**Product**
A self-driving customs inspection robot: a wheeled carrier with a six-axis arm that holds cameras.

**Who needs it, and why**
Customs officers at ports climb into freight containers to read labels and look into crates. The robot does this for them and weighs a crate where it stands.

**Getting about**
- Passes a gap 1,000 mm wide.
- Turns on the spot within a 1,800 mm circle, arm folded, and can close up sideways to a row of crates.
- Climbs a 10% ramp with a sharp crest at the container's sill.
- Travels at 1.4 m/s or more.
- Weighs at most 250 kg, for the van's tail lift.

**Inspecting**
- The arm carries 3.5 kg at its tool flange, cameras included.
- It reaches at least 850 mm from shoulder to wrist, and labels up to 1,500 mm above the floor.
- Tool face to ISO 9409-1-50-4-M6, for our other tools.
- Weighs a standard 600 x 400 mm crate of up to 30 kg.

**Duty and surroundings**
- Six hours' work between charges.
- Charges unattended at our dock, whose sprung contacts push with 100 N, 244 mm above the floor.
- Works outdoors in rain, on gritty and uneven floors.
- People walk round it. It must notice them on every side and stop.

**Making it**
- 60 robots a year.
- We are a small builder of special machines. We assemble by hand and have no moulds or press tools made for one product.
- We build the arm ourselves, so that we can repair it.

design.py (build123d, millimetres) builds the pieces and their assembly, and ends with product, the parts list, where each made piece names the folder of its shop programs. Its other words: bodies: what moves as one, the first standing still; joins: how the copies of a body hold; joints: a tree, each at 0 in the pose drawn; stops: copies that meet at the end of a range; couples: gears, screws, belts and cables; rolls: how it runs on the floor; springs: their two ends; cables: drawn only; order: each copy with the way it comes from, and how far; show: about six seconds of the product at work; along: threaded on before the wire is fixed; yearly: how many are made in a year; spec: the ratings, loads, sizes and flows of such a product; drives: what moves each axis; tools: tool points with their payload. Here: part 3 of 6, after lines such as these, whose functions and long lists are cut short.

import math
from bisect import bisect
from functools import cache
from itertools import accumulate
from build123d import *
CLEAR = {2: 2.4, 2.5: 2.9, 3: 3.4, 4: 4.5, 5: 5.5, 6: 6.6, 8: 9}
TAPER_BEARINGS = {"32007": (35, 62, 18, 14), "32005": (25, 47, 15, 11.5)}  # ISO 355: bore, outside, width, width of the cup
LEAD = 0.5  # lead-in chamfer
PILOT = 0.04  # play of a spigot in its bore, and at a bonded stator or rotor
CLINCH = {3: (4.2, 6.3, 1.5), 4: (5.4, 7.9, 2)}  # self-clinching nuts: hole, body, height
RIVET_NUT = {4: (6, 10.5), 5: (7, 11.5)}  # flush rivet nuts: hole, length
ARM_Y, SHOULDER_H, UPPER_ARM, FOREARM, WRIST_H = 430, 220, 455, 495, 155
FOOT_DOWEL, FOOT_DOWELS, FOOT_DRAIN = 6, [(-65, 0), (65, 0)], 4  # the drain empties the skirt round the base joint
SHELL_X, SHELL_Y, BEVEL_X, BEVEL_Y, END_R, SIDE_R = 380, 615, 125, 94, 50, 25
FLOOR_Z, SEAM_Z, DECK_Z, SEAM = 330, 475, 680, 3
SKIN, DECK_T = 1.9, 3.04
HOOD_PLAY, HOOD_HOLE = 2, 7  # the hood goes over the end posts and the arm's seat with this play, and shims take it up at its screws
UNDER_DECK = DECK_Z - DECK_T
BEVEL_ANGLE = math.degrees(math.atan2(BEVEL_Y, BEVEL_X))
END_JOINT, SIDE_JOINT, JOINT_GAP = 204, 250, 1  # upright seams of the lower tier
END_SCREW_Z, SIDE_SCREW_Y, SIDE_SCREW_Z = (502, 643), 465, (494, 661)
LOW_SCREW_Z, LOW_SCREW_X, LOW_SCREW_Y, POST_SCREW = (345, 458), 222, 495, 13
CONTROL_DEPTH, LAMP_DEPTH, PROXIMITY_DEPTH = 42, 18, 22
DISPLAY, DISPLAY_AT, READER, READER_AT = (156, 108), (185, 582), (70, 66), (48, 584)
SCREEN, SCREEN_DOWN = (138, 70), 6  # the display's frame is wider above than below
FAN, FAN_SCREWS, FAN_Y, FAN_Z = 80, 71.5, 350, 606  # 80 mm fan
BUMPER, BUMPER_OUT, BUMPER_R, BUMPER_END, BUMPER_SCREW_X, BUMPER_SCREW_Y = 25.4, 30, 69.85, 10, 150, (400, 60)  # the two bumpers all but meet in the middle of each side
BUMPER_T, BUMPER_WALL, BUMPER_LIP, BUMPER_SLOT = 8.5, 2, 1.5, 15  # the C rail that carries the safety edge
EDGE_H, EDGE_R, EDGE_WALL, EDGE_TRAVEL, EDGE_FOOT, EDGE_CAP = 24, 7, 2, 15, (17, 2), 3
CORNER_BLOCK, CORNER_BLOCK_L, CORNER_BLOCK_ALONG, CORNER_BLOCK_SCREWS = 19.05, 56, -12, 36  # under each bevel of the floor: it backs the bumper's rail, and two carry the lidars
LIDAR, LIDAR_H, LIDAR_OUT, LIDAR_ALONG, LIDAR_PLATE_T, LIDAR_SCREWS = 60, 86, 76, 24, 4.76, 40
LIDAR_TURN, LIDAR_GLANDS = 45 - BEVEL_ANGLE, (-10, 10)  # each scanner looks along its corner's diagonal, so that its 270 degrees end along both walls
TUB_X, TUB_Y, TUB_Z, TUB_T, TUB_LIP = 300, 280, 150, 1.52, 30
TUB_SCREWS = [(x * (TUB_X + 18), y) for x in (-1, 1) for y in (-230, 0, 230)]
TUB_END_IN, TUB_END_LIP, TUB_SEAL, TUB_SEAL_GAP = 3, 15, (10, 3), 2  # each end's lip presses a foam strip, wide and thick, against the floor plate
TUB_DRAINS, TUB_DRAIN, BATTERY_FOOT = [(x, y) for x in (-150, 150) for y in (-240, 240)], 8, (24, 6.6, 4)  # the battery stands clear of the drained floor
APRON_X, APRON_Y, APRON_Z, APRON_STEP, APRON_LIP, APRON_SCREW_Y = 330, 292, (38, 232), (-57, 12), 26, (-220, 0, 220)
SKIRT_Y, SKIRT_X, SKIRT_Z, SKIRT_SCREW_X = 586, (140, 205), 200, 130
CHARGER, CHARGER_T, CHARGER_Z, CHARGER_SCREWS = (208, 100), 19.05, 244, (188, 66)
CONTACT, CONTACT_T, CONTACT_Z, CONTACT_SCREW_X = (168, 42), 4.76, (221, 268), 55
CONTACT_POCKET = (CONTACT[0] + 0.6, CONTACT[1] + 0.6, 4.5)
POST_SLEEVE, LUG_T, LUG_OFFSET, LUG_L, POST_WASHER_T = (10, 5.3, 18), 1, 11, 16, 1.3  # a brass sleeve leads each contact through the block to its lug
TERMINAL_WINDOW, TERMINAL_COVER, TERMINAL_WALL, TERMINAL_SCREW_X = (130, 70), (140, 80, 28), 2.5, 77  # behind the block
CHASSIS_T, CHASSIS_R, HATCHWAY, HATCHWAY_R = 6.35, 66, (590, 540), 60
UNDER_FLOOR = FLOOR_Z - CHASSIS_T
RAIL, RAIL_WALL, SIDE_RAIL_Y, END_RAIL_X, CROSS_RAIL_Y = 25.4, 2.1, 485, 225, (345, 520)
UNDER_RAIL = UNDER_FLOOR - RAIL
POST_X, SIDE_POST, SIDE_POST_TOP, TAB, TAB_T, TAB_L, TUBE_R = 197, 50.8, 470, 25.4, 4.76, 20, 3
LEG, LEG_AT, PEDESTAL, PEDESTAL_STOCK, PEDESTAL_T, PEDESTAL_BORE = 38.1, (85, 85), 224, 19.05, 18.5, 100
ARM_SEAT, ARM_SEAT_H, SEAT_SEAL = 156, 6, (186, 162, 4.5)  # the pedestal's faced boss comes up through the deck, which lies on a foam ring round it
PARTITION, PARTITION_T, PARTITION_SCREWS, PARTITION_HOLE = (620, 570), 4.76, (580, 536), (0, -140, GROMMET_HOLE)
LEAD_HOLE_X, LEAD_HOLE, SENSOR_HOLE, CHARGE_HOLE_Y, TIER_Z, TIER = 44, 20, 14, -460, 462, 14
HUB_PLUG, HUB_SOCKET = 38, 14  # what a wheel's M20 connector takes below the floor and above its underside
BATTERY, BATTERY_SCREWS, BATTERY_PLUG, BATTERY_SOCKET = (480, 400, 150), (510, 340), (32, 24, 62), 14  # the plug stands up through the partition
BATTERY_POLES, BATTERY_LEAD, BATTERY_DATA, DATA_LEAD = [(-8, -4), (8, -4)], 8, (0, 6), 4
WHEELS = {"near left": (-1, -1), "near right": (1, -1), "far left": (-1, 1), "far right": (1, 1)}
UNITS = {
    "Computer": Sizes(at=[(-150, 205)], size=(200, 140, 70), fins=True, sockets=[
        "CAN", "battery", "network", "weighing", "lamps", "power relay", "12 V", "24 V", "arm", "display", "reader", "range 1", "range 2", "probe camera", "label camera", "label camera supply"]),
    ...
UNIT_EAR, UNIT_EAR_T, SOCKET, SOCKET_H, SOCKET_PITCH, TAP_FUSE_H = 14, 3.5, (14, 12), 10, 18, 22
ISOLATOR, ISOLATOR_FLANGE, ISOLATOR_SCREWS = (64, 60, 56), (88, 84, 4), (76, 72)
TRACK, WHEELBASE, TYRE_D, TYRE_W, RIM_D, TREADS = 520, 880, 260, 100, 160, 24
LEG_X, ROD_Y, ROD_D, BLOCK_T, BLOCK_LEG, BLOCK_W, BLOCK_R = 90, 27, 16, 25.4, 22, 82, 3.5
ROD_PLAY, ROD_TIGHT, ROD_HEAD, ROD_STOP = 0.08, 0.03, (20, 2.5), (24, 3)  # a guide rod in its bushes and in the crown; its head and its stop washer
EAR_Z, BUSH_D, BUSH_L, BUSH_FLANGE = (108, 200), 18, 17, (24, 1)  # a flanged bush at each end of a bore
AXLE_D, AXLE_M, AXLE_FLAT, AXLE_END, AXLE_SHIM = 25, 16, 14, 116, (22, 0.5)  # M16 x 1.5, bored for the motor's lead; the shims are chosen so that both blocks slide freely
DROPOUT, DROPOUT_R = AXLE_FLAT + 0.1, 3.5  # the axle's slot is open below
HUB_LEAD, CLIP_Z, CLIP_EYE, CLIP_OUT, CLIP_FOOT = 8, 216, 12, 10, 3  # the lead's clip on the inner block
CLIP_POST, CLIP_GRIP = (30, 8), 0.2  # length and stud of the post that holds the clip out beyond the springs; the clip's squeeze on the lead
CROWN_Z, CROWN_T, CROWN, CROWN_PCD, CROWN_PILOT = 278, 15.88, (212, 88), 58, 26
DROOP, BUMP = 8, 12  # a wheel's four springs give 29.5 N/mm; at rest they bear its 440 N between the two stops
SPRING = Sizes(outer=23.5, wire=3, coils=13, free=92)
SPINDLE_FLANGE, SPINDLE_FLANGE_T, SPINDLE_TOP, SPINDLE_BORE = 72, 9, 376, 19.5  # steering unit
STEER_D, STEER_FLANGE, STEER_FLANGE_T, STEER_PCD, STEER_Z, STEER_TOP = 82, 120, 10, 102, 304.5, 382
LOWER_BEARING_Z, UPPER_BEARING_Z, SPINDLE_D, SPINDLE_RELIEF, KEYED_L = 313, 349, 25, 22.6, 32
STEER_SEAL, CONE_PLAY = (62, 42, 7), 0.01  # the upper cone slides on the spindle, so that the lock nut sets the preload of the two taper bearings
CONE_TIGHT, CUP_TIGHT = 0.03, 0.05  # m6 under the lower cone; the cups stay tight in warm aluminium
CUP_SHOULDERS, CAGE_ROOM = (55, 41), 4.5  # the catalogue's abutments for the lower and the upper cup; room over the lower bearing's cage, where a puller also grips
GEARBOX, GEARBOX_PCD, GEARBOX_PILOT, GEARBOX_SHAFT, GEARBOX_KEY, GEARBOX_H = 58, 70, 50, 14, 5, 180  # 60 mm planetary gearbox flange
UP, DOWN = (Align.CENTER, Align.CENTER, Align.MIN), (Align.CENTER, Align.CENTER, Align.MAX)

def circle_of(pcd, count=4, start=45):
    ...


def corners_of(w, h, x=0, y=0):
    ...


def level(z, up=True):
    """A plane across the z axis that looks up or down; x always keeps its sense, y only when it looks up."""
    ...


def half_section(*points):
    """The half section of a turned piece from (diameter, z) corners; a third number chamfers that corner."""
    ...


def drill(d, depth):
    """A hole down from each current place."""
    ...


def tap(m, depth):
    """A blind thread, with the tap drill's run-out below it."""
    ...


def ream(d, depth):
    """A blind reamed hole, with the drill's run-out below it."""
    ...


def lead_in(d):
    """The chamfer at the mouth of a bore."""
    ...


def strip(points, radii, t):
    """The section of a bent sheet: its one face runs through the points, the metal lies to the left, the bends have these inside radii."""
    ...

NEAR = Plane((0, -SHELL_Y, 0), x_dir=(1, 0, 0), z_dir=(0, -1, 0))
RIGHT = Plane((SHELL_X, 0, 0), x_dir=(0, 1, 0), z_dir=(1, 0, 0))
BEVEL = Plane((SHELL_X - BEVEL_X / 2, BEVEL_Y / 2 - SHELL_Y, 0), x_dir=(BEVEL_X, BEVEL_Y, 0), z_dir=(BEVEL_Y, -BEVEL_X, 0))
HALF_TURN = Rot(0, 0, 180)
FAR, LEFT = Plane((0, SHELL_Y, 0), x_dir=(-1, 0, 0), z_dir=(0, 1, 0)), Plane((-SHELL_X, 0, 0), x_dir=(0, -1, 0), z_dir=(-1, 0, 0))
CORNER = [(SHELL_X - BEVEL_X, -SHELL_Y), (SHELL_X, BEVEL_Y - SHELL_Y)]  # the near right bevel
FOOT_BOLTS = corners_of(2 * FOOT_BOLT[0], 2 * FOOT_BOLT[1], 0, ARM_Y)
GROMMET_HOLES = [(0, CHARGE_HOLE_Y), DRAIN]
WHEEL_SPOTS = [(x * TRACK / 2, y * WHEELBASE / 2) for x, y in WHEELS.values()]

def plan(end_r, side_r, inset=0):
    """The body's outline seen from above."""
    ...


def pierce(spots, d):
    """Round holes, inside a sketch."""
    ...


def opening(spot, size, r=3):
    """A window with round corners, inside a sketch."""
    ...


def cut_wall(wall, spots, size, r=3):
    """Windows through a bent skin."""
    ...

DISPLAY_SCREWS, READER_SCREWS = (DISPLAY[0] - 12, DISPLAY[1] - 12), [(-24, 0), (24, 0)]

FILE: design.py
def make_control(kind):
    """A 22 mm control unit: z = 0 is the panel's face; thread and contact block lie behind it."""
    heads = {
        "button": [(30, 0), (30, 11, 1.5), (24, 11), (23, 13, 0.5), (0, 13.5)],
        "metal": [(25, 0), (25, 2.5, 1), (17, 2.5), (17, 1.5), (15, 1.5), (15, 3), (0, 3)],
        "mushroom": [(30, 0), (30, 9, 1), (22, 9), (22, 14), (36, 16), (36, 22), (28, 27), (0, 29)],
        "socket": [(32, 0), (32, 4, 1), (28, 4), (28, 16, 2), (0, 16)],
        "key": [(30, 0), (30, 12, 1.5), (20, 12), (20, 18, 1), (0, 18)]}
    with BuildPart() as control:
        revolve(half_section((0, -CONTROL_DEPTH), (20, -CONTROL_DEPTH, 1), (20, -12), (22, -12, 0.5), (22, 0), *heads[kind]), Axis.Z)
        if kind == "key":
            with BuildSketch(Plane.YZ):
                with Locations((0, 30)):
                    RectangleRounded(22, 20, 7)
                with Locations((0, 20)):
                    Rectangle(8, 6)
                with Locations((-29, 34)):
                    RectangleRounded(18, 16, 6)
                with Locations((-48, 34)):
                    RectangleRounded(26, 6, 2)
                pierce([(0, 34), (-24.5, 34)], 5)
            extrude(amount=1.2, both=True)
            with Locations((0, -12.25, 34)):
                Torus(10, 0.7)
    return control.part


def make_display():
    with BuildPart() as display:
        with BuildSketch():
            RectangleRounded(*DISPLAY, 4)
        extrude(amount=7)
        with BuildSketch(level(7)), Locations((0, -SCREEN_DOWN)):
            Rectangle(*SCREEN)
        extrude(amount=-1, mode=Mode.SUBTRACT)
        with BuildSketch():
            RectangleRounded(DISPLAY[0] - 25, DISPLAY[1] - 15, 3)
        extrude(amount=-28)
        with Locations(level(0, up=False)), Locations(corners_of(*DISPLAY_SCREWS)):
            drill(3, 5.5)
    return display.part


def make_reader():
    with BuildPart() as reader:
        with BuildSketch():
            RectangleRounded(*READER, 10)
        extrude(amount=14)
        with Locations(level(14)):
            drill(48, 2)
        with Locations(Plane((0, READER[1] / 2, 7), z_dir=(0, 1, 0))):
            Cylinder(4, 5, align=UP)
        with Locations(level(0, up=False)), Locations(READER_SCREWS):
            drill(3, 8)
    return reader.part


def make_fan():
    with BuildPart() as fan:
        with BuildSketch():
            RectangleRounded(FAN, FAN, 4)
            pierce([(0, 0)], FAN - 4)
            Circle(16)
            with PolarLocations(27, 7):
                Rectangle(24, 7, rotation=20)
            pierce(corners_of(FAN_SCREWS, FAN_SCREWS), 4)
        extrude(amount=-25)
    return fan.part


def make_fan_guard():
    with BuildPart() as guard:
        with BuildSketch():
            for d in (FAN - 2, 62, 46, 30):
                Circle(d / 2)
                Circle(d / 2 - 4, mode=Mode.SUBTRACT)
            Circle(7)
            for angle in (45, 135):
                SlotCenterToCenter(FAN_SCREWS * math.sqrt(2), 5, rotation=angle)
            with Locations(corners_of(FAN_SCREWS, FAN_SCREWS)):
                Circle(4.5)
            pierce(corners_of(FAN_SCREWS, FAN_SCREWS), CLEAR[4])
        extrude(amount=3)
    return guard.part


# ---------------------------------------------------------------- bumper, lidars, and what hangs under the floor
BUMPER_Z, BUMPER_SCREW_Z = FLOOR_Z - BUMPER / 2, UNDER_FLOOR - 8
LIDAR_FRAME = Plane(BEVEL.from_local_coords((LIDAR_ALONG, UNDER_FLOOR - CORNER_BLOCK, 0)), x_dir=BEVEL.x_dir, z_dir=(0, 0, 1))  # -y points outward
SCANNER_AT = Pos(0, -LIDAR_OUT) * Rot(0, 0, LIDAR_TURN)
BLOCK_SCREWS = [(x * CORNER_BLOCK_SCREWS / 2, 0) for x in (-1, 1)]
LIDAR_FEET = [(x * LIDAR_SCREWS / 2, 0) for x in (-1, 1)]
BLOCK_AT = Pos(CORNER_BLOCK_ALONG - LIDAR_ALONG, CORNER_BLOCK / 2)


def corner_block_plane(hand):
    """Under the near right corner's block, or with hand = -1 the near left one's."""
    x, y, z = (LIDAR_FRAME.location * BLOCK_AT).position
    return Plane((hand * x, y, z), x_dir=(BEVEL_X, hand * BEVEL_Y, 0), z_dir=(0, 0, 1))


def bumper_line():
    """The rail's centre line, half its depth outside the body."""
    out, shift = BUMPER_T / 2, lambda angle: BUMPER_T / 2 * math.tan(math.radians(angle / 2))
    half = [(CORNER[0][0] + shift(BEVEL_ANGLE), -SHELL_Y - out), (SHELL_X + out, CORNER[1][1] - shift(90 - BEVEL_ANGLE)), (SHELL_X + out, -BUMPER_END)]
    return [(-x, y) for x, y in half[::-1]] + half


BUMPER_START = Plane((*bumper_line()[0], BUMPER_Z), x_dir=(1, 0, 0), z_dir=(0, -1, 0))  # its x points to the body


def bumper_screws():
    """On the body's faces."""
    return [*(NEAR.location * Pos(x * BUMPER_SCREW_X, BUMPER_SCREW_Z) for x in (-1, 1)),
            *(wall.location * Pos(side * y, BUMPER_SCREW_Z) for y in BUMPER_SCREW_Y for wall, side in ((RIGHT, -1), (LEFT, 1)))]


def box_section(w, h):
    with BuildSketch() as section:
        RectangleRounded(w, h, TUBE_R)
        RectangleRounded(w - 2 * RAIL_WALL, h - 2 * RAIL_WALL, TUBE_R - RAIL_WALL, mode=Mode.SUBTRACT)
    return section.sketch


def rail_outline():
    back, face, high = BUMPER_T / 2, -BUMPER_T / 2, BUMPER / 2
    half = [(back, high), (face, high), (face, BUMPER_SLOT / 2), (face + BUMPER_LIP, BUMPER_SLOT / 2), (face + BUMPER_LIP, high - BUMPER_WALL), (back - BUMPER_WALL, high - BUMPER_WALL)]
    return half + [(x, -y) for x, y in half[::-1]]


def along_bumper(section):
    with BuildLine(level(BUMPER_Z)) as path:
        FilletPolyline(*bumper_line(), radius=BUMPER_R)
    return Solid.sweep((BUMPER_START * section).face(), Wire(path.line.edges()))


def make_bumper():
    with BuildSketch() as section:
        Polygon(*rail_outline(), align=None)
    rail = along_bumper(section.sketch)
    with BuildPart() as bumper:
        add(rail)
        with Locations(bumper_screws()), Locations((0, 0, BUMPER_WALL)):
            drill(CLEAR[5], BUMPER_WALL)
    return bumper.part


def edge_outline():
    """The safety edge in front of its rail."""
    with BuildSketch() as outline:
        with Locations((-BUMPER_T / 2, 0)):
            Rectangle(BUMPER_OUT - BUMPER_T, EDGE_H, align=(Align.MAX, Align.CENTER))
        fillet(outline.vertices().group_by(Axis.X)[0], EDGE_R)
    return outline.sketch


def make_safety_edge():
    """Its foot clips into the rail, and comes out again for the rail's screws; the contact strip lies in its nose."""
    face, (foot, foot_t), neck = -BUMPER_T / 2, EDGE_FOOT, BUMPER_SLOT / 2 - 0.2
    half = [(face, neck), (face + BUMPER_LIP, neck), (face + BUMPER_LIP, foot / 2), (face + BUMPER_LIP + foot_t, neck - 1)]
    with BuildSketch() as section:
        add(edge_outline())
        Polygon(*((x, -y) for x, y in half), *half[::-1], align=None)
        opening((face - EDGE_WALL - EDGE_TRAVEL / 2, 0), (EDGE_TRAVEL, EDGE_H - 2 * EDGE_WALL))
    profile = along_bumper(section.sketch)
    with BuildPart() as edge:
        add(profile)
    return edge.part


def make_edge_cap():
    """Closes edge and rail."""
    with BuildPart() as cap:
        with BuildSketch():
            add(edge_outline())
            Rectangle(BUMPER_T, EDGE_H)
        extrude(amount=EDGE_CAP)
    return cap.part


def make_corner_block():
    with BuildPart() as block:
        Box(CORNER_BLOCK_L, CORNER_BLOCK, CORNER_BLOCK, align=UP)
        with Locations(level(CORNER_BLOCK)), Locations(BLOCK_SCREWS):
            drill(CLEAR[5], CORNER_BLOCK)
    return block.part


def make_lidar_plate():
    left, right = (BLOCK_AT.position.X + side * CORNER_BLOCK_L / 2 for side in (-1, 1))
    back_right, front_right, front_left = ((SCANNER_AT * Pos(x * (LIDAR / 2 + 3), y * (LIDAR / 2 + 3))).position for x, y in ((1, 1), (1, -1), (-1, -1)))
    with BuildPart() as plate:
        with BuildSketch() as outline:
            Polygon((right, CORNER_BLOCK), (left, CORNER_BLOCK), (left, 0), *((p.X, p.Y) for p in (front_left, front_right, back_right)), align=None)
            fillet(outline.vertices(), 5)
            with Locations(BLOCK_AT):
                pierce(BLOCK_SCREWS, CLEAR[5])
            with Locations(SCANNER_AT):
                pierce(LIDAR_FEET, CLEAR[3])
        extrude(amount=-LIDAR_PLATE_T)
    return plate.part


LIDAR_BASE_H, LIDAR_GLAND, LIDAR_GLAND_Z = 40, (9, 6), 34


def make_lidar_base():
    with BuildPart() as base:
        with BuildSketch():
            RectangleRounded(LIDAR, LIDAR, 5)
        extrude(amount=LIDAR_BASE_H)
        with Locations([Plane((x, LIDAR / 2, LIDAR_GLAND_Z), z_dir=(0, 1, 0)).location for x in LIDAR_GLANDS]):
            Cylinder(LIDAR_GLAND[0] / 2, LIDAR_GLAND[1], align=UP)
        with Locations(level(0, up=False)), Locations(LIDAR_FEET):
            drill(3, 8)
    return base.part


def make_lidar_hood():
    with BuildPart() as hood:
        revolve(half_section((0, LIDAR_BASE_H), (46, LIDAR_BASE_H), (48, LIDAR_H, 2), (0, LIDAR_H)), Axis.Z)
    return hood.part


def apron_screws():
    return [Plane((TUB_X + SKIN, y, APRON_Z[1] + APRON_LIP - 9), x_dir=(0, 1, 0), z_dir=(1, 0, 0)) for y in APRON_SCREW_Y]


def make_tub():
    lip = UNDER_FLOOR - TUB_T
    with BuildPart() as tub:
        line = [(-TUB_X - TUB_LIP, lip), (-TUB_X, lip), (-TUB_X, TUB_Z), (TUB_X, TUB_Z), (TUB_X, lip), (TUB_X + TUB_LIP, lip)]
        extrude(Plane.XZ * strip(line, [SKIN] * 4, TUB_T), TUB_Y, both=True)
        with Locations(level(UNDER_FLOOR)), Locations(TUB_SCREWS):
            drill(CLEAR[5], TUB_T)
        with Locations(level(TUB_Z + TUB_T)):
            with Locations(corners_of(*BATTERY_SCREWS)):
                drill(CLEAR[6], TUB_T)
            with Locations(TUB_DRAINS):
                drill(TUB_DRAIN, TUB_T)
        with Locations(Rot(0, 0, 0), HALF_TURN), Locations(*apron_screws()):
            drill(CLINCH[4][0], SKIN + TUB_T)
    return tub.part


def make_tub_end():
    """y is the height and z points outward; its lower corners fill the tub's bends."""
    top = UNDER_FLOOR - TUB_SEAL_GAP
    with BuildPart() as end:
        extrude(Plane.YZ * strip([(TUB_Z + TUB_T, 0), (top, 0), (top, TUB_END_LIP)], [SKIN], TUB_T), TUB_X - TUB_T, both=True)
        fillet(end.edges().filter_by(Axis.Z).group_by(Axis.Y)[0], SKIN + 0.1)
    return end.part


def make_tub_seal():
    """As sold; it is squeezed by a third."""
    with BuildPart() as seal:
        Box(2 * TUB_X, *TUB_SEAL, align=UP)
    return seal.part


def make_apron():
    """The white side of the belly box, as it stands on the right."""
    low, top = APRON_Z
    with BuildPart() as apron:
        line = [(APRON_X, low), (APRON_X, top), (TUB_X + SKIN, top), (TUB_X + SKIN, top + APRON_LIP)]
        extrude(Plane.XZ * strip(line, [SKIN, SKIN], SKIN), APRON_Y, both=True)
        with Locations((APRON_X, -APRON_STEP[0], low + APRON_STEP[1])):
            Box(10, 2 * APRON_Y, 40, align=(Align.CENTER, Align.MAX, Align.MAX), mode=Mode.SUBTRACT)
        with Locations(*apron_screws()):
            drill(CLEAR[4], SKIN)
    return apron.part


SKIRT_FACE = Plane((0, -SKIRT_Y, 0), x_dir=(1, 0, 0), z_dir=(0, -1, 0))
SKIRT_SCREWS = [(x * SKIRT_SCREW_X, RAIL / 2 - SHELL_Y) for x in (-1, 1)]
CHARGER_HOLES = corners_of(*CHARGER_SCREWS, 0, CHARGER_Z)
CONTACT_HOLES = [(x * CONTACT_SCREW_X, z) for z in CONTACT_Z for x in (-1, 1)]
TERMINAL_POSTS, TERMINAL_SCREWS = [(0, z) for z in CONTACT_Z], [(x * TERMINAL_SCREW_X, CHARGER_Z) for x in (-1, 1)]
CHARGE_LEADS = [(side * LUG_OFFSET, z) for side, z in zip((-1, 1), CONTACT_Z)]
CONTACT_SINK, CHARGE_LEAD = 3.7, 6


def make_skirt(charger):
    """Hangs under the end rail between the wheels; the near one carries the charging contacts."""
    lip = UNDER_RAIL - SKIN
    with BuildPart() as skirt:
        extrude(Plane.YZ * strip([(2 - SHELL_Y, lip), (-SKIRT_Y, lip), (-SKIRT_Y, SKIRT_Z)], [SKIN], SKIN), SKIRT_X[1], both=True)
        with BuildSketch(SKIRT_FACE):
            Polygon((SKIRT_X[0], SKIRT_Z), (SKIRT_X[1], SKIRT_Z), (SKIRT_X[1], lip - 12), align=None)
            mirror(about=Plane.YZ)
        extrude(amount=SKIN, both=True, mode=Mode.SUBTRACT)
        with Locations(level(UNDER_RAIL)), Locations(SKIRT_SCREWS):
            drill(CLEAR[5], SKIN)
        if charger:
            with Locations(SKIRT_FACE):
                with Locations(CHARGER_HOLES):
                    drill(CLEAR[5], SKIN)
                with Locations(TERMINAL_SCREWS):
                    drill(CLEAR[4], SKIN)
            cut_wall(SKIRT_FACE, [(0, CHARGER_Z)], TERMINAL_WINDOW, 5)
    return skirt.part

def make_charger_block():
    with BuildPart() as block:
        with Locations((0, CHARGER_Z)):
            Box(*CHARGER, CHARGER_T, align=UP)
        with BuildSketch(level(CHARGER_T)):
            with Locations([(0, z) for z in CONTACT_Z]):
                RectangleRounded(*CONTACT_POCKET)
        extrude(amount=-CONTACT_SINK, mode=Mode.SUBTRACT)
        with Locations(level(CHARGER_T)):
            with Locations(CHARGER_HOLES):
                drill(5, CHARGER_T)
            with Locations(CONTACT_HOLES):
                drill(CLEAR[4], CHARGER_T)
            with Locations(TERMINAL_POSTS):
                drill(POST_SLEEVE[0] + 0.5, CHARGER_T)
        with Locations(level(0, up=False)), Locations([(x, -y) for x, y in TERMINAL_SCREWS]):
            tap(4, 9)
    return block.part


def make_lug():
    """An angled ring terminal; its barrel stands along z."""
    with BuildPart() as lug:
        with BuildSketch():
            with Locations((LUG_OFFSET / 2, 0)):
                SlotCenterToCenter(LUG_OFFSET, POST_SLEEVE[0])
            pierce([(0, 0)], POST_SLEEVE[1])
        extrude(amount=LUG_T)
        with Locations((LUG_OFFSET, 0)):
            Cylinder(CHARGE_LEAD / 2 + 0.8, LUG_L, align=UP)
    return lug.part


def make_terminal_cover():
    """Keeps spray and fingers from the lugs and the contacts' screws."""
    w, h, depth = TERMINAL_COVER
    with BuildPart() as cover:
        with BuildSketch():
            RectangleRounded(w, h, 6)
        extrude(amount=depth)
        with BuildSketch():
            SlotCenterToCenter(2 * TERMINAL_SCREW_X, 14)
            pierce([(x, 0) for x, _ in TERMINAL_SCREWS], CLEAR[4])
        extrude(amount=TERMINAL_WALL)
        with BuildSketch():
            RectangleRounded(w - 2 * TERMINAL_WALL, h - 2 * TERMINAL_WALL, 6 - TERMINAL_WALL)
        extrude(amount=depth - TERMINAL_WALL, mode=Mode.SUBTRACT)
        with Locations(level(depth)), Locations([(x, z - CHARGER_Z) for x, z in CHARGE_LEADS]):
            drill(CHARGE_LEAD + 0.4, TERMINAL_WALL)
        with Locations((0, -h / 2)):
            Box(8, 3 * TERMINAL_WALL, 2, align=UP, mode=Mode.SUBTRACT)
    return cover.part


def make_contact():
    with BuildPart() as contact:
        with BuildSketch():
            RectangleRounded(*CONTACT, 4.5)
            pierce([(-CONTACT_SCREW_X, 0), (CONTACT_SCREW_X, 0)], 4)
            pierce([(0, 0)], 5)
        extrude(amount=CONTACT_T)
    return contact.part


# ---------------------------------------------------------------- frame
def make_chassis_plate():
    with BuildPart() as plate:
        with BuildSketch():
            add(plan(CHASSIS_R, CHASSIS_R))
            opening((0, 0), HATCHWAY, HATCHWAY_R)
            pierce(WHEEL_SPOTS, STEER_D + 0.5)
            pierce([(x + u, y + v) for x, y in WHEEL_SPOTS for u, v in circle_of(STEER_PCD)], 6)
            pierce(TUB_SCREWS + corners_of(*PARTITION_SCREWS), 5)
            with Locations(Rot(0, 0, 0), HALF_TURN), Locations([Pos(0, 0, CORNER_BLOCK - UNDER_FLOOR) * corner_block_plane(hand).location for hand in (-1, 1)]):
                pierce(BLOCK_SCREWS, 5)
            pierce(GROMMET_HOLES, LEAD_HOLE)
            pierce(corners_of(2 * LEAD_HOLE_X, WHEELBASE), LEAD_HOLE + 0.5)
        extrude(amount=CHASSIS_T)
    return plate.part


def make_box_tube(w, h, length, front=(), below=(), d=RIVET_NUT[5][0]):
    """A length of box tube along z, with holes at (x, z) in its -y wall and at (y, z) in its -x wall."""
    with BuildPart() as tube:
        extrude(box_section(w, h), length)
        if front:
            with Locations(Plane.XZ.offset(h / 2)), Locations(list(front)):
                drill(d, 2 * RAIL_WALL)
        if below:
            with Locations([Plane((-w / 2, y, z), z_dir=(-1, 0, 0)).location for y, z in below]):
                drill(d, 2 * RAIL_WALL)
    return tube.part


BUMPER_SCREW_UP = BUMPER_SCREW_Z - UNDER_RAIL - RAIL / 2


def make_side_rail():
    return make_box_tube(RAIL, RAIL, 2 * SIDE_RAIL_Y, [(BUMPER_SCREW_UP, SIDE_RAIL_Y + side * y) for side in (-1, 1) for y in BUMPER_SCREW_Y])


def make_end_rail():
    return make_box_tube(RAIL, RAIL, 2 * END_RAIL_X, [(BUMPER_SCREW_UP, END_RAIL_X + x * BUMPER_SCREW_X) for x in (-1, 1)], [(0, END_RAIL_X + x) for x, _ in SKIRT_SCREWS])


def make_cross_rail():
    return make_box_tube(RAIL, RAIL, 2 * (SHELL_X - RAIL))


def make_end_post():
    return make_box_tube(RAIL, RAIL, UNDER_DECK - FLOOR_Z, [(0, z - FLOOR_Z) for z in (*LOW_SCREW_Z, *END_SCREW_Z)], d=RIVET_NUT[4][0])


def make_side_post():
    return make_box_tube(SIDE_POST, RAIL, SIDE_POST_TOP - FLOOR_Z, [(x * POST_SCREW, z - FLOOR_Z) for x in (-1, 1) for z in LOW_SCREW_Z], d=RIVET_NUT[4][0])


def make_pedestal_leg():
    return make_box_tube(LEG, LEG, DECK_Z - PEDESTAL_T - FLOOR_Z)


def make_tab():
    """A piece of angle; x runs along the wall, y inward, z up."""
    with BuildPart() as tab:
        with BuildSketch(Plane.YZ):
            Rectangle(TAB, TAB_T, align=Align.MIN)
            Rectangle(TAB_T, TAB, align=Align.MIN)
        extrude(amount=TAB_L / 2, both=True)
        with Locations(Plane.XZ), Locations((0, LOW_SCREW_Z[0] - FLOOR_Z)):
            drill(4, TAB_T)
    return tab.part


def make_pedestal_plate():
    """The arm's foot stands on its boss, on two dowels; a hole over each leg vents it for welding."""
    with BuildPart() as plate:
        with BuildSketch():
            RectangleRounded(PEDESTAL, PEDESTAL, 12)
            pierce(corners_of(*(2 * v for v in LEG_AT)), CLEAR[6])
        extrude(amount=PEDESTAL_T - ARM_SEAT_H)
        Cylinder(ARM_SEAT / 2, PEDESTAL_T, align=UP)
        with Locations(level(PEDESTAL_T)):
            drill(PEDESTAL_BORE, PEDESTAL_T)
            with Locations([(x, y - ARM_Y) for x, y in FOOT_BOLTS]):
                drill(8, PEDESTAL_T)
            with Locations(FOOT_DOWELS):
                ream(FOOT_DOWEL, FOOT_DOWEL)
    return plate.part


# ---------------------------------------------------------------- battery and controllers
def unit_screws(u):
    return [(x * (u.size[0] + UNIT_EAR) / 2, 0) for x in (-1, 1)]


def unit_sockets(u):
    """A row along the near edge, and if that is full a second along the far one."""
    length, width, _ = u.size
    rows = 1 if (len(u.sockets) - 1) * SOCKET_PITCH <= length - 20 else 2
    count = math.ceil(len(u.sockets) / rows)
    pitch = (length - 20) / (count - 1)
    return [(pitch * (k % count - (count - 1) / 2), (width / 2 - 9) * (2 * (k // count) - 1)) for k in range(len(u.sockets))]


def make_partition():
    with BuildPart() as plate:
        with BuildSketch():
            RectangleRounded(*PARTITION, 10)
            pierce(corners_of(*PARTITION_SCREWS), CLEAR[5])
            pierce([PARTITION_HOLE[:2]], PARTITION_HOLE[2])
            pierce([(x + i, y + j) for u in UNITS.values() for x, y in u.at for i, j in unit_screws(u)], 4)
        extrude(amount=PARTITION_T)
    return plate.part


def make_unit(name):
    """A bought controller on two ears, with its keyed sockets facing up."""
    u = UNITS[name]
    length, width, height = u.size
    with BuildPart() as unit:
        with BuildSketch():
            RectangleRounded(length + 2 * UNIT_EAR, width, 3)
            pierce(unit_screws(u), CLEAR[4])
        extrude(amount=UNIT_EAR_T)
        Box(length, width, height, align=UP)
        with Locations(level(height)):
            if u.fins:
                with GridLocations(16, 0, length // 16 - 1, 1):
                    Box(8, width - 36, 8, align=DOWN, mode=Mode.SUBTRACT)
            with Locations(unit_sockets(u)):
                Box(*SOCKET, SOCKET_H, align=UP)
    return unit.part


def make_tap_fuse():
    """A plug with a blade fuse, which goes over a unit's socket; z = 0 on top of that socket."""
    with BuildPart() as plug:
        with BuildSketch(level(2 - SOCKET_H)):
            RectangleRounded(*(v + 4 for v in SOCKET), 2)
        extrude(amount=SOCKET_H - 2 + TAP_FUSE_H)
        Box(*(v - 0.04 for v in SOCKET), SOCKET_H, align=DOWN, mode=Mode.SUBTRACT)
    return plug.part


def make_isolator():
    """A rotary switch whose grip takes a padlock; z = 0 is the panel's face, and four terminals lie in a row on its back."""
    with BuildPart() as switch:
        with BuildSketch():
            RectangleRounded(*ISOLATOR[:2], 5)
        extrude(amount=-SKIN - ISOLATOR[2])
        with BuildSketch():
            RectangleRounded(*ISOLATOR_FLANGE[:2], 6)
            pierce(corners_of(*ISOLATOR_SCREWS), CLEAR[4])
        extrude(amount=ISOLATOR_FLANGE[2])
        revolve(half_section((0, 0), (56, 0), (56, 8, 2), (0, 8)), Axis.Z)
        with BuildSketch(Plane.XZ):
            with Locations((0, 15)):
                RectangleRounded(50, 16, 3)
            pierce([(16, 15)], 7)
        extrude(amount=5, both=True)
    return switch.part


ISOLATOR_TERMINALS = [(15 * (k - 1.5), 20) for k in range(4)]


def battery_plug_outline(grip):
    """Two poles and the management board's bus in one shroud, keyed by its bevelled corners."""
    with BuildSketch() as outline:
        Rectangle(*(v - 2 * grip for v in BATTERY_PLUG[:2]))
        chamfer(outline.vertices().group_by(Axis.X)[-1], 4)
    return outline.sketch


def make_battery():
    with BuildPart() as battery:
        with BuildSketch():
            RectangleRounded(BATTERY_SCREWS[0] + 24, BATTERY[1], 6)
            pierce(corners_of(*BATTERY_SCREWS), CLEAR[6])
        extrude(amount=3)
        with BuildSketch():
            RectangleRounded(*BATTERY[:2], 6)
        extrude(amount=BATTERY[2])
        extrude(level(BATTERY[2]) * Pos(*PARTITION_HOLE[:2]) * battery_plug_outline(0.02), -BATTERY_SOCKET, mode=Mode.SUBTRACT)
    return battery.part


def make_battery_plug():
    with BuildPart() as plug:
        extrude(battery_plug_outline(0), BATTERY_PLUG[2])
        for spots, lead in ((BATTERY_POLES, BATTERY_LEAD), ([BATTERY_DATA], DATA_LEAD)):
            with Locations(level(BATTERY_PLUG[2])), Locations(spots):
                drill(lead + 0.5, BATTERY_PLUG[2])
    return plug.part


# ---------------------------------------------------------------- wheel module (x outward, z from the floor; the wheel itself about its own z)
BLOCK_X = LEG_X - BLOCK_T / 2
ROD_SPOTS = corners_of(2 * LEG_X, 2 * ROD_Y)
SPINDLE_Z, SPRING_Z, ROD_END = CROWN_Z + CROWN_T, EAR_Z[1] + BUSH_FLANGE[1], EAR_Z[0] - BUSH_FLANGE[1] - DROOP
BEAD = RIM_D - 8


def make_tyre():
    r, half = TYRE_D / 2, TYRE_W / 2
    with BuildPart() as tyre:
        with BuildSketch(Plane.XZ):
            with BuildLine():
                Polyline((RIM_D / 2 + 4, half - 8), (BEAD / 2, half - 8), (BEAD / 2, 8 - half), (RIM_D / 2 + 4, 8 - half))
                ThreePointArc((RIM_D / 2 + 4, 8 - half), (r - 25, -half), (r - 6, 16 - half))
                ThreePointArc((r - 6, 16 - half), (r, 0), (r - 6, half - 16))
                ThreePointArc((r - 6, half - 16), (r - 25, half), (RIM_D / 2 + 4, half - 8))
            make_face()
            with Locations((r, 11), (r, -11)):
                Rectangle(9, 4, mode=Mode.SUBTRACT)
        revolve(axis=Axis.Z)
        for side in (-1, 1):  # the tread's cross grooves
            with Locations((0, 0, side * (half - 16))), PolarLocations(r, TREADS, side * 90 / TREADS):
                Box(22, 5, 34, mode=Mode.SUBTRACT)
    return tyre.part


def make_hub_shell():
    """The hub motor's turning shell with its rim and five spokes a side."""
    half = [(RIM_D - 22, 28), (AXLE_D + PILOT, 28), (AXLE_D + PILOT, 66), (40, 66, 2), (50, 36), (RIM_D - 16, 34), (RIM_D - 8, 47), (RIM_D + 6, 47, 1), (RIM_D + 6, TYRE_W / 2 - 8), (BEAD, TYRE_W / 2 - 8)]
    inside = [(d, -z, *rest) for d, z, *rest in half[::-1]]
    with BuildPart() as shell:
        revolve(half_section(*half, *inside), Axis.Z)
        with PolarLocations(45.5, 5):
            with Locations((0, 0, 39), (0, 0, -39)):
                Box(56, 16, 14)
    return shell.part


def make_hub_axle():
    """The axle with the motor's stator, brake and encoder; two flats at each end take the torque."""
    shoulder = BLOCK_X - AXLE_SHIM[1]
    half = [(RIM_D - 24, 24), (AXLE_D, 24), (AXLE_D, shoulder), (AXLE_M, shoulder), (AXLE_M, AXLE_END, 0.8), (0, AXLE_END)]
    with BuildPart() as axle:
        revolve(half_section(*half, *((d, -z, *rest) for d, z, *rest in half[::-1])), Axis.Z)
        with Locations([(0, y * (AXLE_FLAT / 2 + 2), z * (shoulder + 20)) for y in (-1, 1) for z in (-1, 1)]):
            Box(AXLE_M, 4, 40, mode=Mode.SUBTRACT)
    return axle.part


def make_axle_block():
    """Flat in its own x and y, y being the height; its tall leg meets the crown at full bump."""
    low, high = EAR_Z
    with BuildPart() as block:
        with BuildSketch() as outline:
            with Locations((0, low)):
                Rectangle(BLOCK_W, high - low, align=(Align.CENTER, Align.MIN))
                Rectangle(BLOCK_LEG, CROWN_Z - BUMP - low, align=(Align.CENTER, Align.MIN))
            fillet([v for v in outline.vertices() if abs(v.X) < BLOCK_LEG and abs(v.Y - high) < 1], BLOCK_R)
            opening((0, low), (DROPOUT, TYRE_D + AXLE_M - 2 * low), DROPOUT_R)
            chamfer([v for v in outline.vertices() if abs(v.X) < DROPOUT and abs(v.Y - low) < 1], 1)
        extrude(amount=BLOCK_T)
        with Locations([Plane((x * ROD_Y, y, BLOCK_T / 2), z_dir=(0, up, 0)).location for x in (-1, 1) for y, up in ((low, -1), (high, 1))]):
            drill(BUSH_D, high - low)
            lead_in(BUSH_D)
        with Locations((0, CLIP_Z, BLOCK_T)):
            tap(4, 10)
    return block.part


def make_guide_bush():
    """z = 0 is under its flange."""
    flange, t = BUSH_FLANGE
    with BuildPart() as bush:
        revolve(half_section((ROD_D, t, 0.4), (flange, t), (flange, 0), (BUSH_D + 0.05, 0), (BUSH_D + 0.05, t - BUSH_L, LEAD), (ROD_D, t - BUSH_L, 0.3)), Axis.Z)
    return bush.part


def make_lead_clip():
    """z = 0 on its post, at its screw; the lead runs along y."""
    with BuildPart() as clip:
        with BuildSketch():
            with Locations((0, CLIP_EYE / 2)):
                RectangleRounded(12, CLIP_EYE + 12, 3)
            pierce([(0, 0)], CLEAR[4])
        extrude(amount=CLIP_FOOT)
        with BuildSketch(Plane.XZ.offset(-CLIP_EYE)):
            Rectangle(8, CLIP_OUT, align=(Align.CENTER, Align.MIN))
            with Locations((0, CLIP_OUT)):
                Circle(HUB_LEAD / 2 + 2)
            pierce([(0, CLIP_OUT)], HUB_LEAD - CLIP_GRIP)
        extrude(amount=4, both=True)
    return clip.part


def make_hub_connector():
    """A bulkhead socket with the wheel's plug in it; z = 0 under the floor"""
    with BuildPart() as connector:
        revolve(half_section((0, -HUB_PLUG), (14, -HUB_PLUG, 1), (22, 8 - HUB_PLUG), (22, -4), (28, -4, 1), (28, 0), (20, 0), (20, HUB_SOCKET, 0.8), (0, HUB_SOCKET)), Axis.Z)
    return connector.part


def make_guide_rod():
    """A guide pillar, pressed into the crown up to its head; its lower end is tapped for the stop washer's screw."""
    (head, head_t), seat, running = ROD_HEAD, ROD_D + ROD_TIGHT, ROD_D - ROD_PLAY
    with BuildPart() as rod:
        revolve(half_section((0, SPINDLE_Z + head_t), (head, SPINDLE_Z + head_t, LEAD), (head, SPINDLE_Z), (seat, SPINDLE_Z), (seat, CROWN_Z), (running, CROWN_Z - 1), (running, ROD_END, 1), (0, ROD_END)), Axis.Z)
        with Locations(level(ROD_END, up=False)):
            drill(8, 20)
    return rod.part


def make_spring():
    """The room that the coils take, as fitted."""
    with BuildPart() as spring:
        with BuildSketch():
            Circle(SPRING.outer / 2)
            Circle(SPRING.outer / 2 - SPRING.wire, mode=Mode.SUBTRACT)
        extrude(amount=CROWN_Z - SPRING_Z)
    return spring.part


def make_crown():
    with BuildPart() as crown:
        with BuildSketch():
            RectangleRounded(*CROWN, 12)
            pierce(circle_of(CROWN_PCD), CLEAR[6])
        extrude(amount=CROWN_T)
        for spots, d in (([(0, 0)], CROWN_PILOT + PILOT), (ROD_SPOTS, ROD_D)):
            with Locations(level(CROWN_T)), Locations(spots):
                drill(d, CROWN_T)
                lead_in(d)
    return crown.part


NUT_Z = UPPER_BEARING_Z + TAPER_BEARINGS["32005"][2]
JOURNALS = (TAPER_BEARINGS["32007"][0] + CONE_TIGHT, SPINDLE_D - CONE_PLAY)
KEYWAY = GEARBOX_SHAFT / 2 + 2.3


def make_spindle():
    top, (lower, upper), root, land, step = SPINDLE_Z + SPINDLE_FLANGE_T, JOURNALS, SPINDLE_RELIEF, STEER_SEAL[1], UPPER_BEARING_Z - 2
    with BuildPart() as spindle:
        revolve(half_section(
            (SPINDLE_BORE, SPINDLE_Z - 5, LEAD), (CROWN_PILOT, SPINDLE_Z - 5, LEAD), (CROWN_PILOT, SPINDLE_Z), (SPINDLE_FLANGE, SPINDLE_Z, LEAD), (SPINDLE_FLANGE, top, LEAD), (land, top), (land, LOWER_BEARING_Z, LEAD),
            (lower, LOWER_BEARING_Z), (lower, step - 4), (lower - 4, step), (upper, step), (upper, NUT_Z - 2), (root, NUT_Z - 2), (root, NUT_Z + 1), (SPINDLE_D, NUT_Z + 1), (SPINDLE_D, SPINDLE_TOP, 1.2),  # M25 x 1.5
            (GEARBOX_SHAFT + PILOT, SPINDLE_TOP, LEAD), (GEARBOX_SHAFT + PILOT, SPINDLE_TOP - KEYED_L), (SPINDLE_BORE, SPINDLE_TOP - KEYED_L)), Axis.Z)
        with Locations(level(SPINDLE_TOP)):
            Box(KEYWAY, GEARBOX_KEY + PILOT, KEYED_L, align=(Align.MIN, Align.CENTER, Align.MAX), mode=Mode.SUBTRACT)
        with Locations(level(top)), Locations(circle_of(CROWN_PCD)):
            drill(6, SPINDLE_FLANGE_T)
    return spindle.part


def make_steering_housing():
    (_, lower, lower_w, _), (_, upper, _, _), flange = TAPER_BEARINGS["32007"], TAPER_BEARINGS["32005"], UNDER_FLOOR - STEER_FLANGE_T
    (wide, narrow), shoulder = CUP_SHOULDERS, LOWER_BEARING_Z + lower_w
    with BuildPart() as housing:
        revolve(half_section(
            (lower - CUP_TIGHT, STEER_Z, LEAD), (lower + 14, STEER_Z, 1), (lower + 14, flange), (STEER_FLANGE, flange, LEAD), (STEER_FLANGE, UNDER_FLOOR, LEAD), (STEER_D, UNDER_FLOOR), (STEER_D, STEER_TOP, 1),
            (GEARBOX_PILOT + PILOT, STEER_TOP, LEAD), (GEARBOX_PILOT + PILOT, NUT_Z + 2), (upper - CUP_TIGHT, NUT_Z + 2, LEAD), (upper - CUP_TIGHT, UPPER_BEARING_Z), (narrow, UPPER_BEARING_Z),
            (narrow, shoulder + CAGE_ROOM + (wide - narrow) / 2), (wide, shoulder + CAGE_ROOM), (wide, shoulder), (lower - CUP_TIGHT, shoulder)), Axis.Z)
        with Locations(level(UNDER_FLOOR)), Locations(circle_of(STEER_PCD)):
            drill(CLEAR[6], STEER_FLANGE_T)
        with Locations(level(STEER_TOP)), Locations(circle_of(GEARBOX_PCD)):
            tap(5, 14)
    return housing.part


def make_lock_nut():  # KM5
    with BuildPart() as nut:
        revolve(half_section((SPINDLE_D, 0), (31, 0), (38, 2), (38, 7, 0.5), (SPINDLE_D, 7)), Axis.Z)
        with PolarLocations(19, 4):
            Box(4, 5, 20, mode=Mode.SUBTRACT)
    return nut.part


def make_steering_motor():  # planetary gearbox, servo, brake and encoder; z = 0 on its flange
    with BuildPart() as motor:
        revolve(half_section((20.1, -3), (GEARBOX_PILOT, -3, LEAD), (GEARBOX_PILOT, 0), (STEER_D - 2, 0), (STEER_D - 2, 8, LEAD), (GEARBOX, 8), (GEARBOX, 66), (GEARBOX - 3, 66), (GEARBOX - 3, 70),
                             (GEARBOX, 70), (GEARBOX, GEARBOX_H, 3), (16, GEARBOX_H), (16, GEARBOX_H + SOCKET_H), (0, GEARBOX_H + SOCKET_H), (0, 20), (20.1, 20)), Axis.Z)
        with Locations(level(8)), Locations(circle_of(GEARBOX_PCD)):
            drill(CLEAR[5], 8)
    return motor.part


def make_steering_shaft():  # the gearbox's output shaft with its key
    with BuildPart() as shaft:
        revolve(half_section((0, 19.9), (20, 19.9), (20, -4), (GEARBOX_SHAFT, -4), (GEARBOX_SHAFT, -34, 0.8), (0, -34)), Axis.Z)
        with Locations((0, 0, -8)):
            Box(KEYWAY - 0.3, GEARBOX_KEY, 22, align=(Align.MIN, Align.CENTER, Align.MAX))
    return shaft.part


# ---------------------------------------------------------------- where each copy stands, on which body, and in which order it goes in
# Every screw in the arm, the wheel modules and the tool goes in with medium thread locker.
PLACES, BODIES, JOINS, ORDER, JOINTS, COUPLES, DRIVES, STOPS, SPRINGS = {}, {"chassis": []}, [], [], [], [], [], [], []
X, Y, Z = Vector(1, 0, 0), Vector(0, 1, 0), Vector(0, 0, 1)
OVER = Rot(180, 0, 0)
BOTH_ENDS = (Rot(0, 0, 0), HALF_TURN)


def spot(at, *xyz):
    return [round(v, 3) for v in (at * Pos(*xyz)).position]


def way(at, direction=Z):
    return [round(v, 6) for v in (at * Pos(direction)).position - at.position]


def fit(piece, at, body="chassis"):
    """Places one copy and gives its name."""
    PLACES.setdefault(piece, []).append(at)
    copy = f"{piece}-{len(PLACES[piece])}"
    BODIES.setdefault(body, []).append(copy)
    return copy


def join(how, first, *others):
    JOINS.extend([first, other, how] for other in others)


def put(copies, side=None, travel=60):
    step = {"put": [copies] if isinstance(copies, str) else list(copies)}
    return step if side is None else {**step, "from": list(side), "travel": travel}


def group(name, *steps):
    ORDER.append({"group": name, "steps": list(steps)})
    return "@" + name


def screws(piece, at, spots, body="chassis"):
    """Screws at these spots of a frame, heads toward its z, as one step."""
    return put([fit(piece, at * Pos(*s), body) for s in spots], way(at), float(piece.rpartition("x")[2]) + 4)


def bearing(name, at, outer_body, inner_body):
    return [fit(f"Bearing {name} outer", at, outer_body), fit(f"Bearing {name} inner", at, inner_body)]


def hinge(name, on, moves, at, axis, span=None):
    JOINTS.append({"name": name, "type": "hinge", "on": on, "moves": moves, "at": spot(at, 0, 0, 0), "axis": list(axis), **({"range": span} if span else {})})


# ---- frame
floor = fit("Chassis plate", Pos(0, 0, UNDER_FLOOR))
rail_z = UNDER_FLOOR - RAIL / 2
rails = [fit("Side rail", turn * Plane((SHELL_X - RAIL / 2, SIDE_RAIL_Y, rail_z), x_dir=Z, z_dir=-Y).location) for turn in BOTH_ENDS]
rails += [fit("End rail", turn * Plane((END_RAIL_X, RAIL / 2 - SHELL_Y, rail_z), x_dir=Z, z_dir=-X).location) for turn in BOTH_ENDS]
cross_rails = [fit("Cross rail", Plane((RAIL - SHELL_X, side * y, rail_z), x_dir=Z, z_dir=X).location) for y in CROSS_RAIL_Y for side in (-1, 1)]
posts = [fit("End post", turn * Pos(x * POST_X, SKIN + HOOD_PLAY + RAIL / 2 - SHELL_Y, FLOOR_Z)) for turn in BOTH_ENDS for x in (-1, 1)]
posts += [fit("Side post", turn * Pos(SHELL_X - SKIN - RAIL / 2, y * SIDE_JOINT, FLOOR_Z) * Rot(0, 0, 90)) for turn in BOTH_ENDS for y in (-1, 1)]
tabs = [fit("Tab", turn * Pos(x * LOW_SCREW_X, SKIN - SHELL_Y, FLOOR_Z)) for turn in BOTH_ENDS for x in (-1, 1)]
tabs += [fit("Tab", turn * Pos(SHELL_X - SKIN, y * LOW_SCREW_Y, FLOOR_Z) * Rot(0, 0, 90)) for turn in BOTH_ENDS for y in (-1, 1)]
legs = [fit("Pedestal leg", Pos(x, y, FLOOR_Z)) for x, y in corners_of(2 * LEG_AT[0], 2 * LEG_AT[1], 0, ARM_Y)]
pedestal = fit("Pedestal plate", Pos(0, ARM_Y, DECK_Z - PEDESTAL_T))
join("weld", floor, *rails, *cross_rails, *posts, *tabs, *legs)  # MIG fillets
join("weld", pedestal, *legs)
floor_grommets = [fit("Floor grommet", Pos(x, y, FLOOR_Z)) for x, y in GROMMET_HOLES]
join("snap", floor, *floor_grommets)
ORDER += [put(floor), put(rails, -Z), put(cross_rails, -Z), put(tabs, Z), put(posts, Z), put(legs, Z), put(pedestal, Z), put(floor_grommets, Z, 20)]
UNDER_END_RAIL = Pos(0, 0, UNDER_RAIL) * Rot(0, 180, 0)


def rivet_nuts(m, tube, at, spots=((0, 0),)):
    """Set in a tube's wall after coating, as one step; `at` lies on that wall."""
    nuts = [fit(f"Rivet nut M{m}", at * Pos(*s)) for s in spots]
    join("crimp", tube, *nuts)  # upset behind the wall with a setting tool
    return put(nuts, way(at), 20)


def clinch_nuts(m, sheet, at, spots, t=SKIN):
    """Pressed into the back of a sheet, as one step; `at` lies on its face."""
    nuts = [fit(f"Clinch nut M{m}", at * Pos(*s, -t) * OVER) for s in spots]
    join("press", sheet, *nuts)
    return put(nuts, way(at, -Z), 10)


for k, turn in enumerate(BOTH_ENDS):  # for bumper, skirt and skins
    ORDER += [rivet_nuts(5, rails[rail], turn * at) for at, rail in zip(bumper_screws(), (2 + k, 2 + k, k, 1 - k, k, 1 - k))]
    ORDER.append(rivet_nuts(5, rails[2 + k], turn * UNDER_END_RAIL, SKIRT_SCREWS))
    for i, side in enumerate((-1, 1)):
        ORDER += [rivet_nuts(4, posts[2 * k + i], turn * NEAR.offset(-SKIN - HOOD_PLAY).location, [(side * POST_X, z) for z in (*LOW_SCREW_Z, *END_SCREW_Z)]),
                  rivet_nuts(4, posts[4 + 2 * k + i], turn * RIGHT.offset(-SKIN).location, [(side * SIDE_JOINT + x * POST_SCREW, z) for x in (-1, 1) for z in LOW_SCREW_Z])]


def post_shims(heights, beside):
    """Steps for the shims between the end posts and a tier; they go on from the front, or slide in `beside` through the hood's windows."""
    steps = []
    for k, turn in enumerate(BOTH_ENDS):
        for i, side in enumerate((-1, 1)):
            shims = [fit("Post shim", turn * NEAR.offset(-SKIN).location * Pos(side * POST_X, z) * Rot(0, 0, 90 - 90 * side)) for z in heights]
            join("glue", posts[2 * k + i], *shims)
            steps.append(put(shims, way(turn, -side * X if beside else -Y), 30))
    return steps


seat_dowels, seat_seal = [fit("Dowel 6x12", Pos(x, ARM_Y + y, DECK_Z - FOOT_DOWEL)) for x, y in FOOT_DOWELS], fit("Seat seal", Pos(0, ARM_Y, DECK_Z - ARM_SEAT_H))
join("press", pedestal, *seat_dowels)
join("glue", pedestal, seat_seal)
ORDER += [put(seat_dowels, Z, 15), put(seat_seal, Z, 20), *post_shims(LOW_SCREW_Z, beside=False)]


# ---- wheel modules
def wheel_module(name, at):
    fork, carrier, wheel, out = f"{name} fork", f"{name} carrier", f"{name} wheel", Vector(way(at, X))
    housing, spindle = fit("Steering housing", at), fit("Spindle", at, fork)
    lower, upper = bearing("32007", at * Pos(0, 0, LOWER_BEARING_Z), "chassis", fork), bearing("32005", at * Pos(0, 0, NUT_Z) * OVER, "chassis", fork)
    motor = [fit("Steering motor", at * Pos(0, 0, STEER_TOP)), fit("Steering shaft", at * Pos(0, 0, STEER_TOP), fork)]
    seal = fit("Steering seal", at * Pos(0, 0, STEER_Z + LEAD))
    join("press", housing, lower[0], upper[0], seal)
    join("press", spindle, lower[1])
    steering = group(f"{name} steering", put(housing), put(lower, -Z, 35), put(seal, -Z, 15), put(spindle, -Z, 90), put(upper, Z, 40), put(fit("Lock nut", at * Pos(0, 0, NUT_Z), fork), Z, 30),
                     put(motor, Z, 45), screws("Cap screw M5x20", at * Pos(0, 0, STEER_TOP + 8), circle_of(GEARBOX_PCD)))
    ORDER.extend([put(steering, -Z, 290), screws("Cap screw M6x16", at * Pos(0, 0, UNDER_FLOOR - STEER_FLANGE_T) * OVER, circle_of(STEER_PCD))])
    # The fork is built upside down: springs and blocks go onto the rods, and the stop washers' screws draw the springs up.
    crown, rods = fit("Crown", at * Pos(0, 0, CROWN_Z), fork), [fit("Guide rod", at * Pos(x, y), fork) for x, y in ROD_SPOTS]
    springs = [fit("Spring", at * Pos(x, y, SPRING_Z), fork) for x, y in ROD_SPOTS]
    SPRINGS.extend({"copy": spring, "from": [carrier, spot(at, x, y, SPRING_Z)], "to": [fork, spot(at, x, y, CROWN_Z)]} for spring, (x, y) in zip(springs, ROD_SPOTS))
    join("press", crown, *rods)
    steps, blocks = [put(crown), put(rods, Z, 200), put(springs, -Z, 185)], []
    for turn in BOTH_ENDS:
        leg = at * turn * Plane((BLOCK_X, 0, 0), x_dir=Y, z_dir=X).location
        blocks.append(fit("Axle block", leg, carrier))
        low, high = ([fit("Guide bush", at * turn * Pos(LEG_X, y * ROD_Y, z) * flip, carrier) for y in (-1, 1)] for z, flip in zip(EAR_Z, (OVER, Rot(0, 0, 0))))
        join("press", blocks[-1], *low, *high)
        clip, post_at = [], leg * Pos(0, CLIP_Z, BLOCK_T)
        if turn is HALF_TURN:
            clip = [put(fit("Clip post", post_at, carrier), -out, 20), put(fit("Lead clip", post_at * Pos(0, 0, CLIP_POST[0]), carrier), -out, 20),
                    screws("Button screw M4x10", post_at * Pos(0, 0, CLIP_POST[0] + CLIP_FOOT), [(0, 0)], carrier)]
        steps.append(put(group(f"{name} leg {len(blocks)}", put(blocks[-1]), put(low, -Z, 20), put(high, Z, 20), *clip), -Z, 175))
    stops = [fit("Stop washer", at * Pos(x, y, ROD_END) * OVER, fork) for x, y in ROD_SPOTS]
    steps += [put(stops, -Z, 10), screws("Button screw M8x20", at * Pos(0, 0, ROD_END - ROD_STOP[1]) * OVER, ROD_SPOTS, fork)]
    ORDER.extend([put(group(f"{name} fork unit", *steps), -Z, 30), screws("Button screw M6x25", at * Pos(0, 0, CROWN_Z) * OVER, circle_of(CROWN_PCD), fork)])
    # The wheel goes up into the dropouts with its shims and nuts on the axle, and its lead is plugged in under the floor.
    hub, ends = at * Pos(0, 0, TYRE_D / 2) * Rot(0, 90, 0), [at * turn * Pos(BLOCK_X, 0, TYRE_D / 2) * Rot(0, 90, 0) for turn in BOTH_ENDS]
    drive = [fit("Hub axle", hub, carrier), fit("Hub shell", hub, wheel), fit("Tyre", hub, wheel)]
    on_axle = [put(fit(piece, end * Pos(0, 0, z), carrier), way(end), 45) for end in ends for piece, z in (("Axle shim", -AXLE_SHIM[1]), ("Axle nut", BLOCK_T))]
    socket_at = at * Pos(LEAD_HOLE_X - TRACK / 2, 0, UNDER_FLOOR)
    ORDER.extend([put(group(f"{name} wheel unit", put(drive), *on_axle), -Z, 180), put(fit("Hub connector", socket_at), -Z, 20), put(fit("Connector nut", socket_at * Pos(0, 0, CHASSIS_T)), Z, 20)])
    hinge(f"{name} steer", "chassis", fork, at * Pos(0, 0, UPPER_BEARING_Z), Z, [-90, 90])
    JOINTS.append({"name": f"{name} spring", "type": "slide", "on": fork, "moves": carrier, "at": spot(at, 0, 0, EAR_Z[0]), "axis": list(Z), "range": [-DROOP, BUMP]})
    hinge(f"{name} wheel", carrier, wheel, hub, X)
    STOPS.extend([{"joint": f"{name} spring", "at": BUMP, "between": [blocks[0], crown]}, {"joint": f"{name} spring", "at": -DROOP, "between": [low[0], stops[1]]}])
    DRIVES.extend([{"joint": f"{name} steer", "by": motor, "rated": 25, "peak": 50, "speed": 90, "brake": True},
                   {"joint": f"{name} wheel", "by": drive[:2], "rated": 20, "peak": 50, "speed": 690, "brake": True}])
    return [f"{name} wheel", drive[2]]


WHEEL_AT = {name: Pos(x * TRACK / 2, y * WHEELBASE / 2, 0) * Rot(0, 0, 90 - 90 * x) for name, (x, y) in WHEELS.items()}
ROLLING = [wheel_module(name, at) for name, at in WHEEL_AT.items()]

# ---- belly box and battery
tub = fit("Tub", Pos())
tub_ends = [fit("Tub end", turn * Plane.XZ.offset(TUB_Y - TUB_T - TUB_END_IN).location) for turn in BOTH_ENDS]
tub_nuts = [clinch_nuts(4, tub, turn * apron_screws()[1].offset(-SKIN).location, [(y, 0) for y in APRON_SCREW_Y], TUB_T) for turn in BOTH_ENDS]
join("weld", tub, *tub_ends)

tub_seals = [fit("Tub seal", turn * Pos(0, TUB_T + TUB_END_IN - TUB_Y - TUB_END_LIP + TUB_SEAL[0] / 2 + 1, UNDER_FLOOR - TUB_SEAL_GAP)) for turn in BOTH_ENDS]
for end, seal in zip(tub_ends, tub_seals):
    join("glue", end, seal)
BATTERY_AT = Pos(0, 0, TUB_Z + TUB_T + BATTERY_FOOT[2])
battery = fit("Battery", BATTERY_AT)
belly = group("belly box", put(tub), put(tub_ends, Z, 190), *tub_nuts, put(tub_seals, Z, 10), put([fit("Battery foot", Pos(x, y, TUB_Z + TUB_T)) for x, y in corners_of(*BATTERY_SCREWS)], Z, 190),
              put(battery, Z, 190), screws("Cap screw M6x20", BATTERY_AT * Pos(0, 0, 3), corners_of(*BATTERY_SCREWS)),
              put([fit("Nut M6", Pos(x, y, TUB_Z) * OVER) for x, y in corners_of(*BATTERY_SCREWS)], -Z, 20))
ORDER += [put(belly, -Z, 340), screws("Button screw M5x8", Pos(0, 0, UNDER_FLOOR - TUB_T) * OVER, TUB_SCREWS)]
for turn in BOTH_ENDS:
    ORDER += [put(fit("Apron", turn), way(turn, X), 70), screws("Button screw M4x8", turn * apron_screws()[1].location, [(y, 0) for y in APRON_SCREW_Y])]

# ---- skirts and charging contacts
behind_skirt = SKIRT_FACE.location * Rot(0, 180, 0)
lug_z = POST_SLEEVE[2] - CHARGER_T + CONTACT_SINK
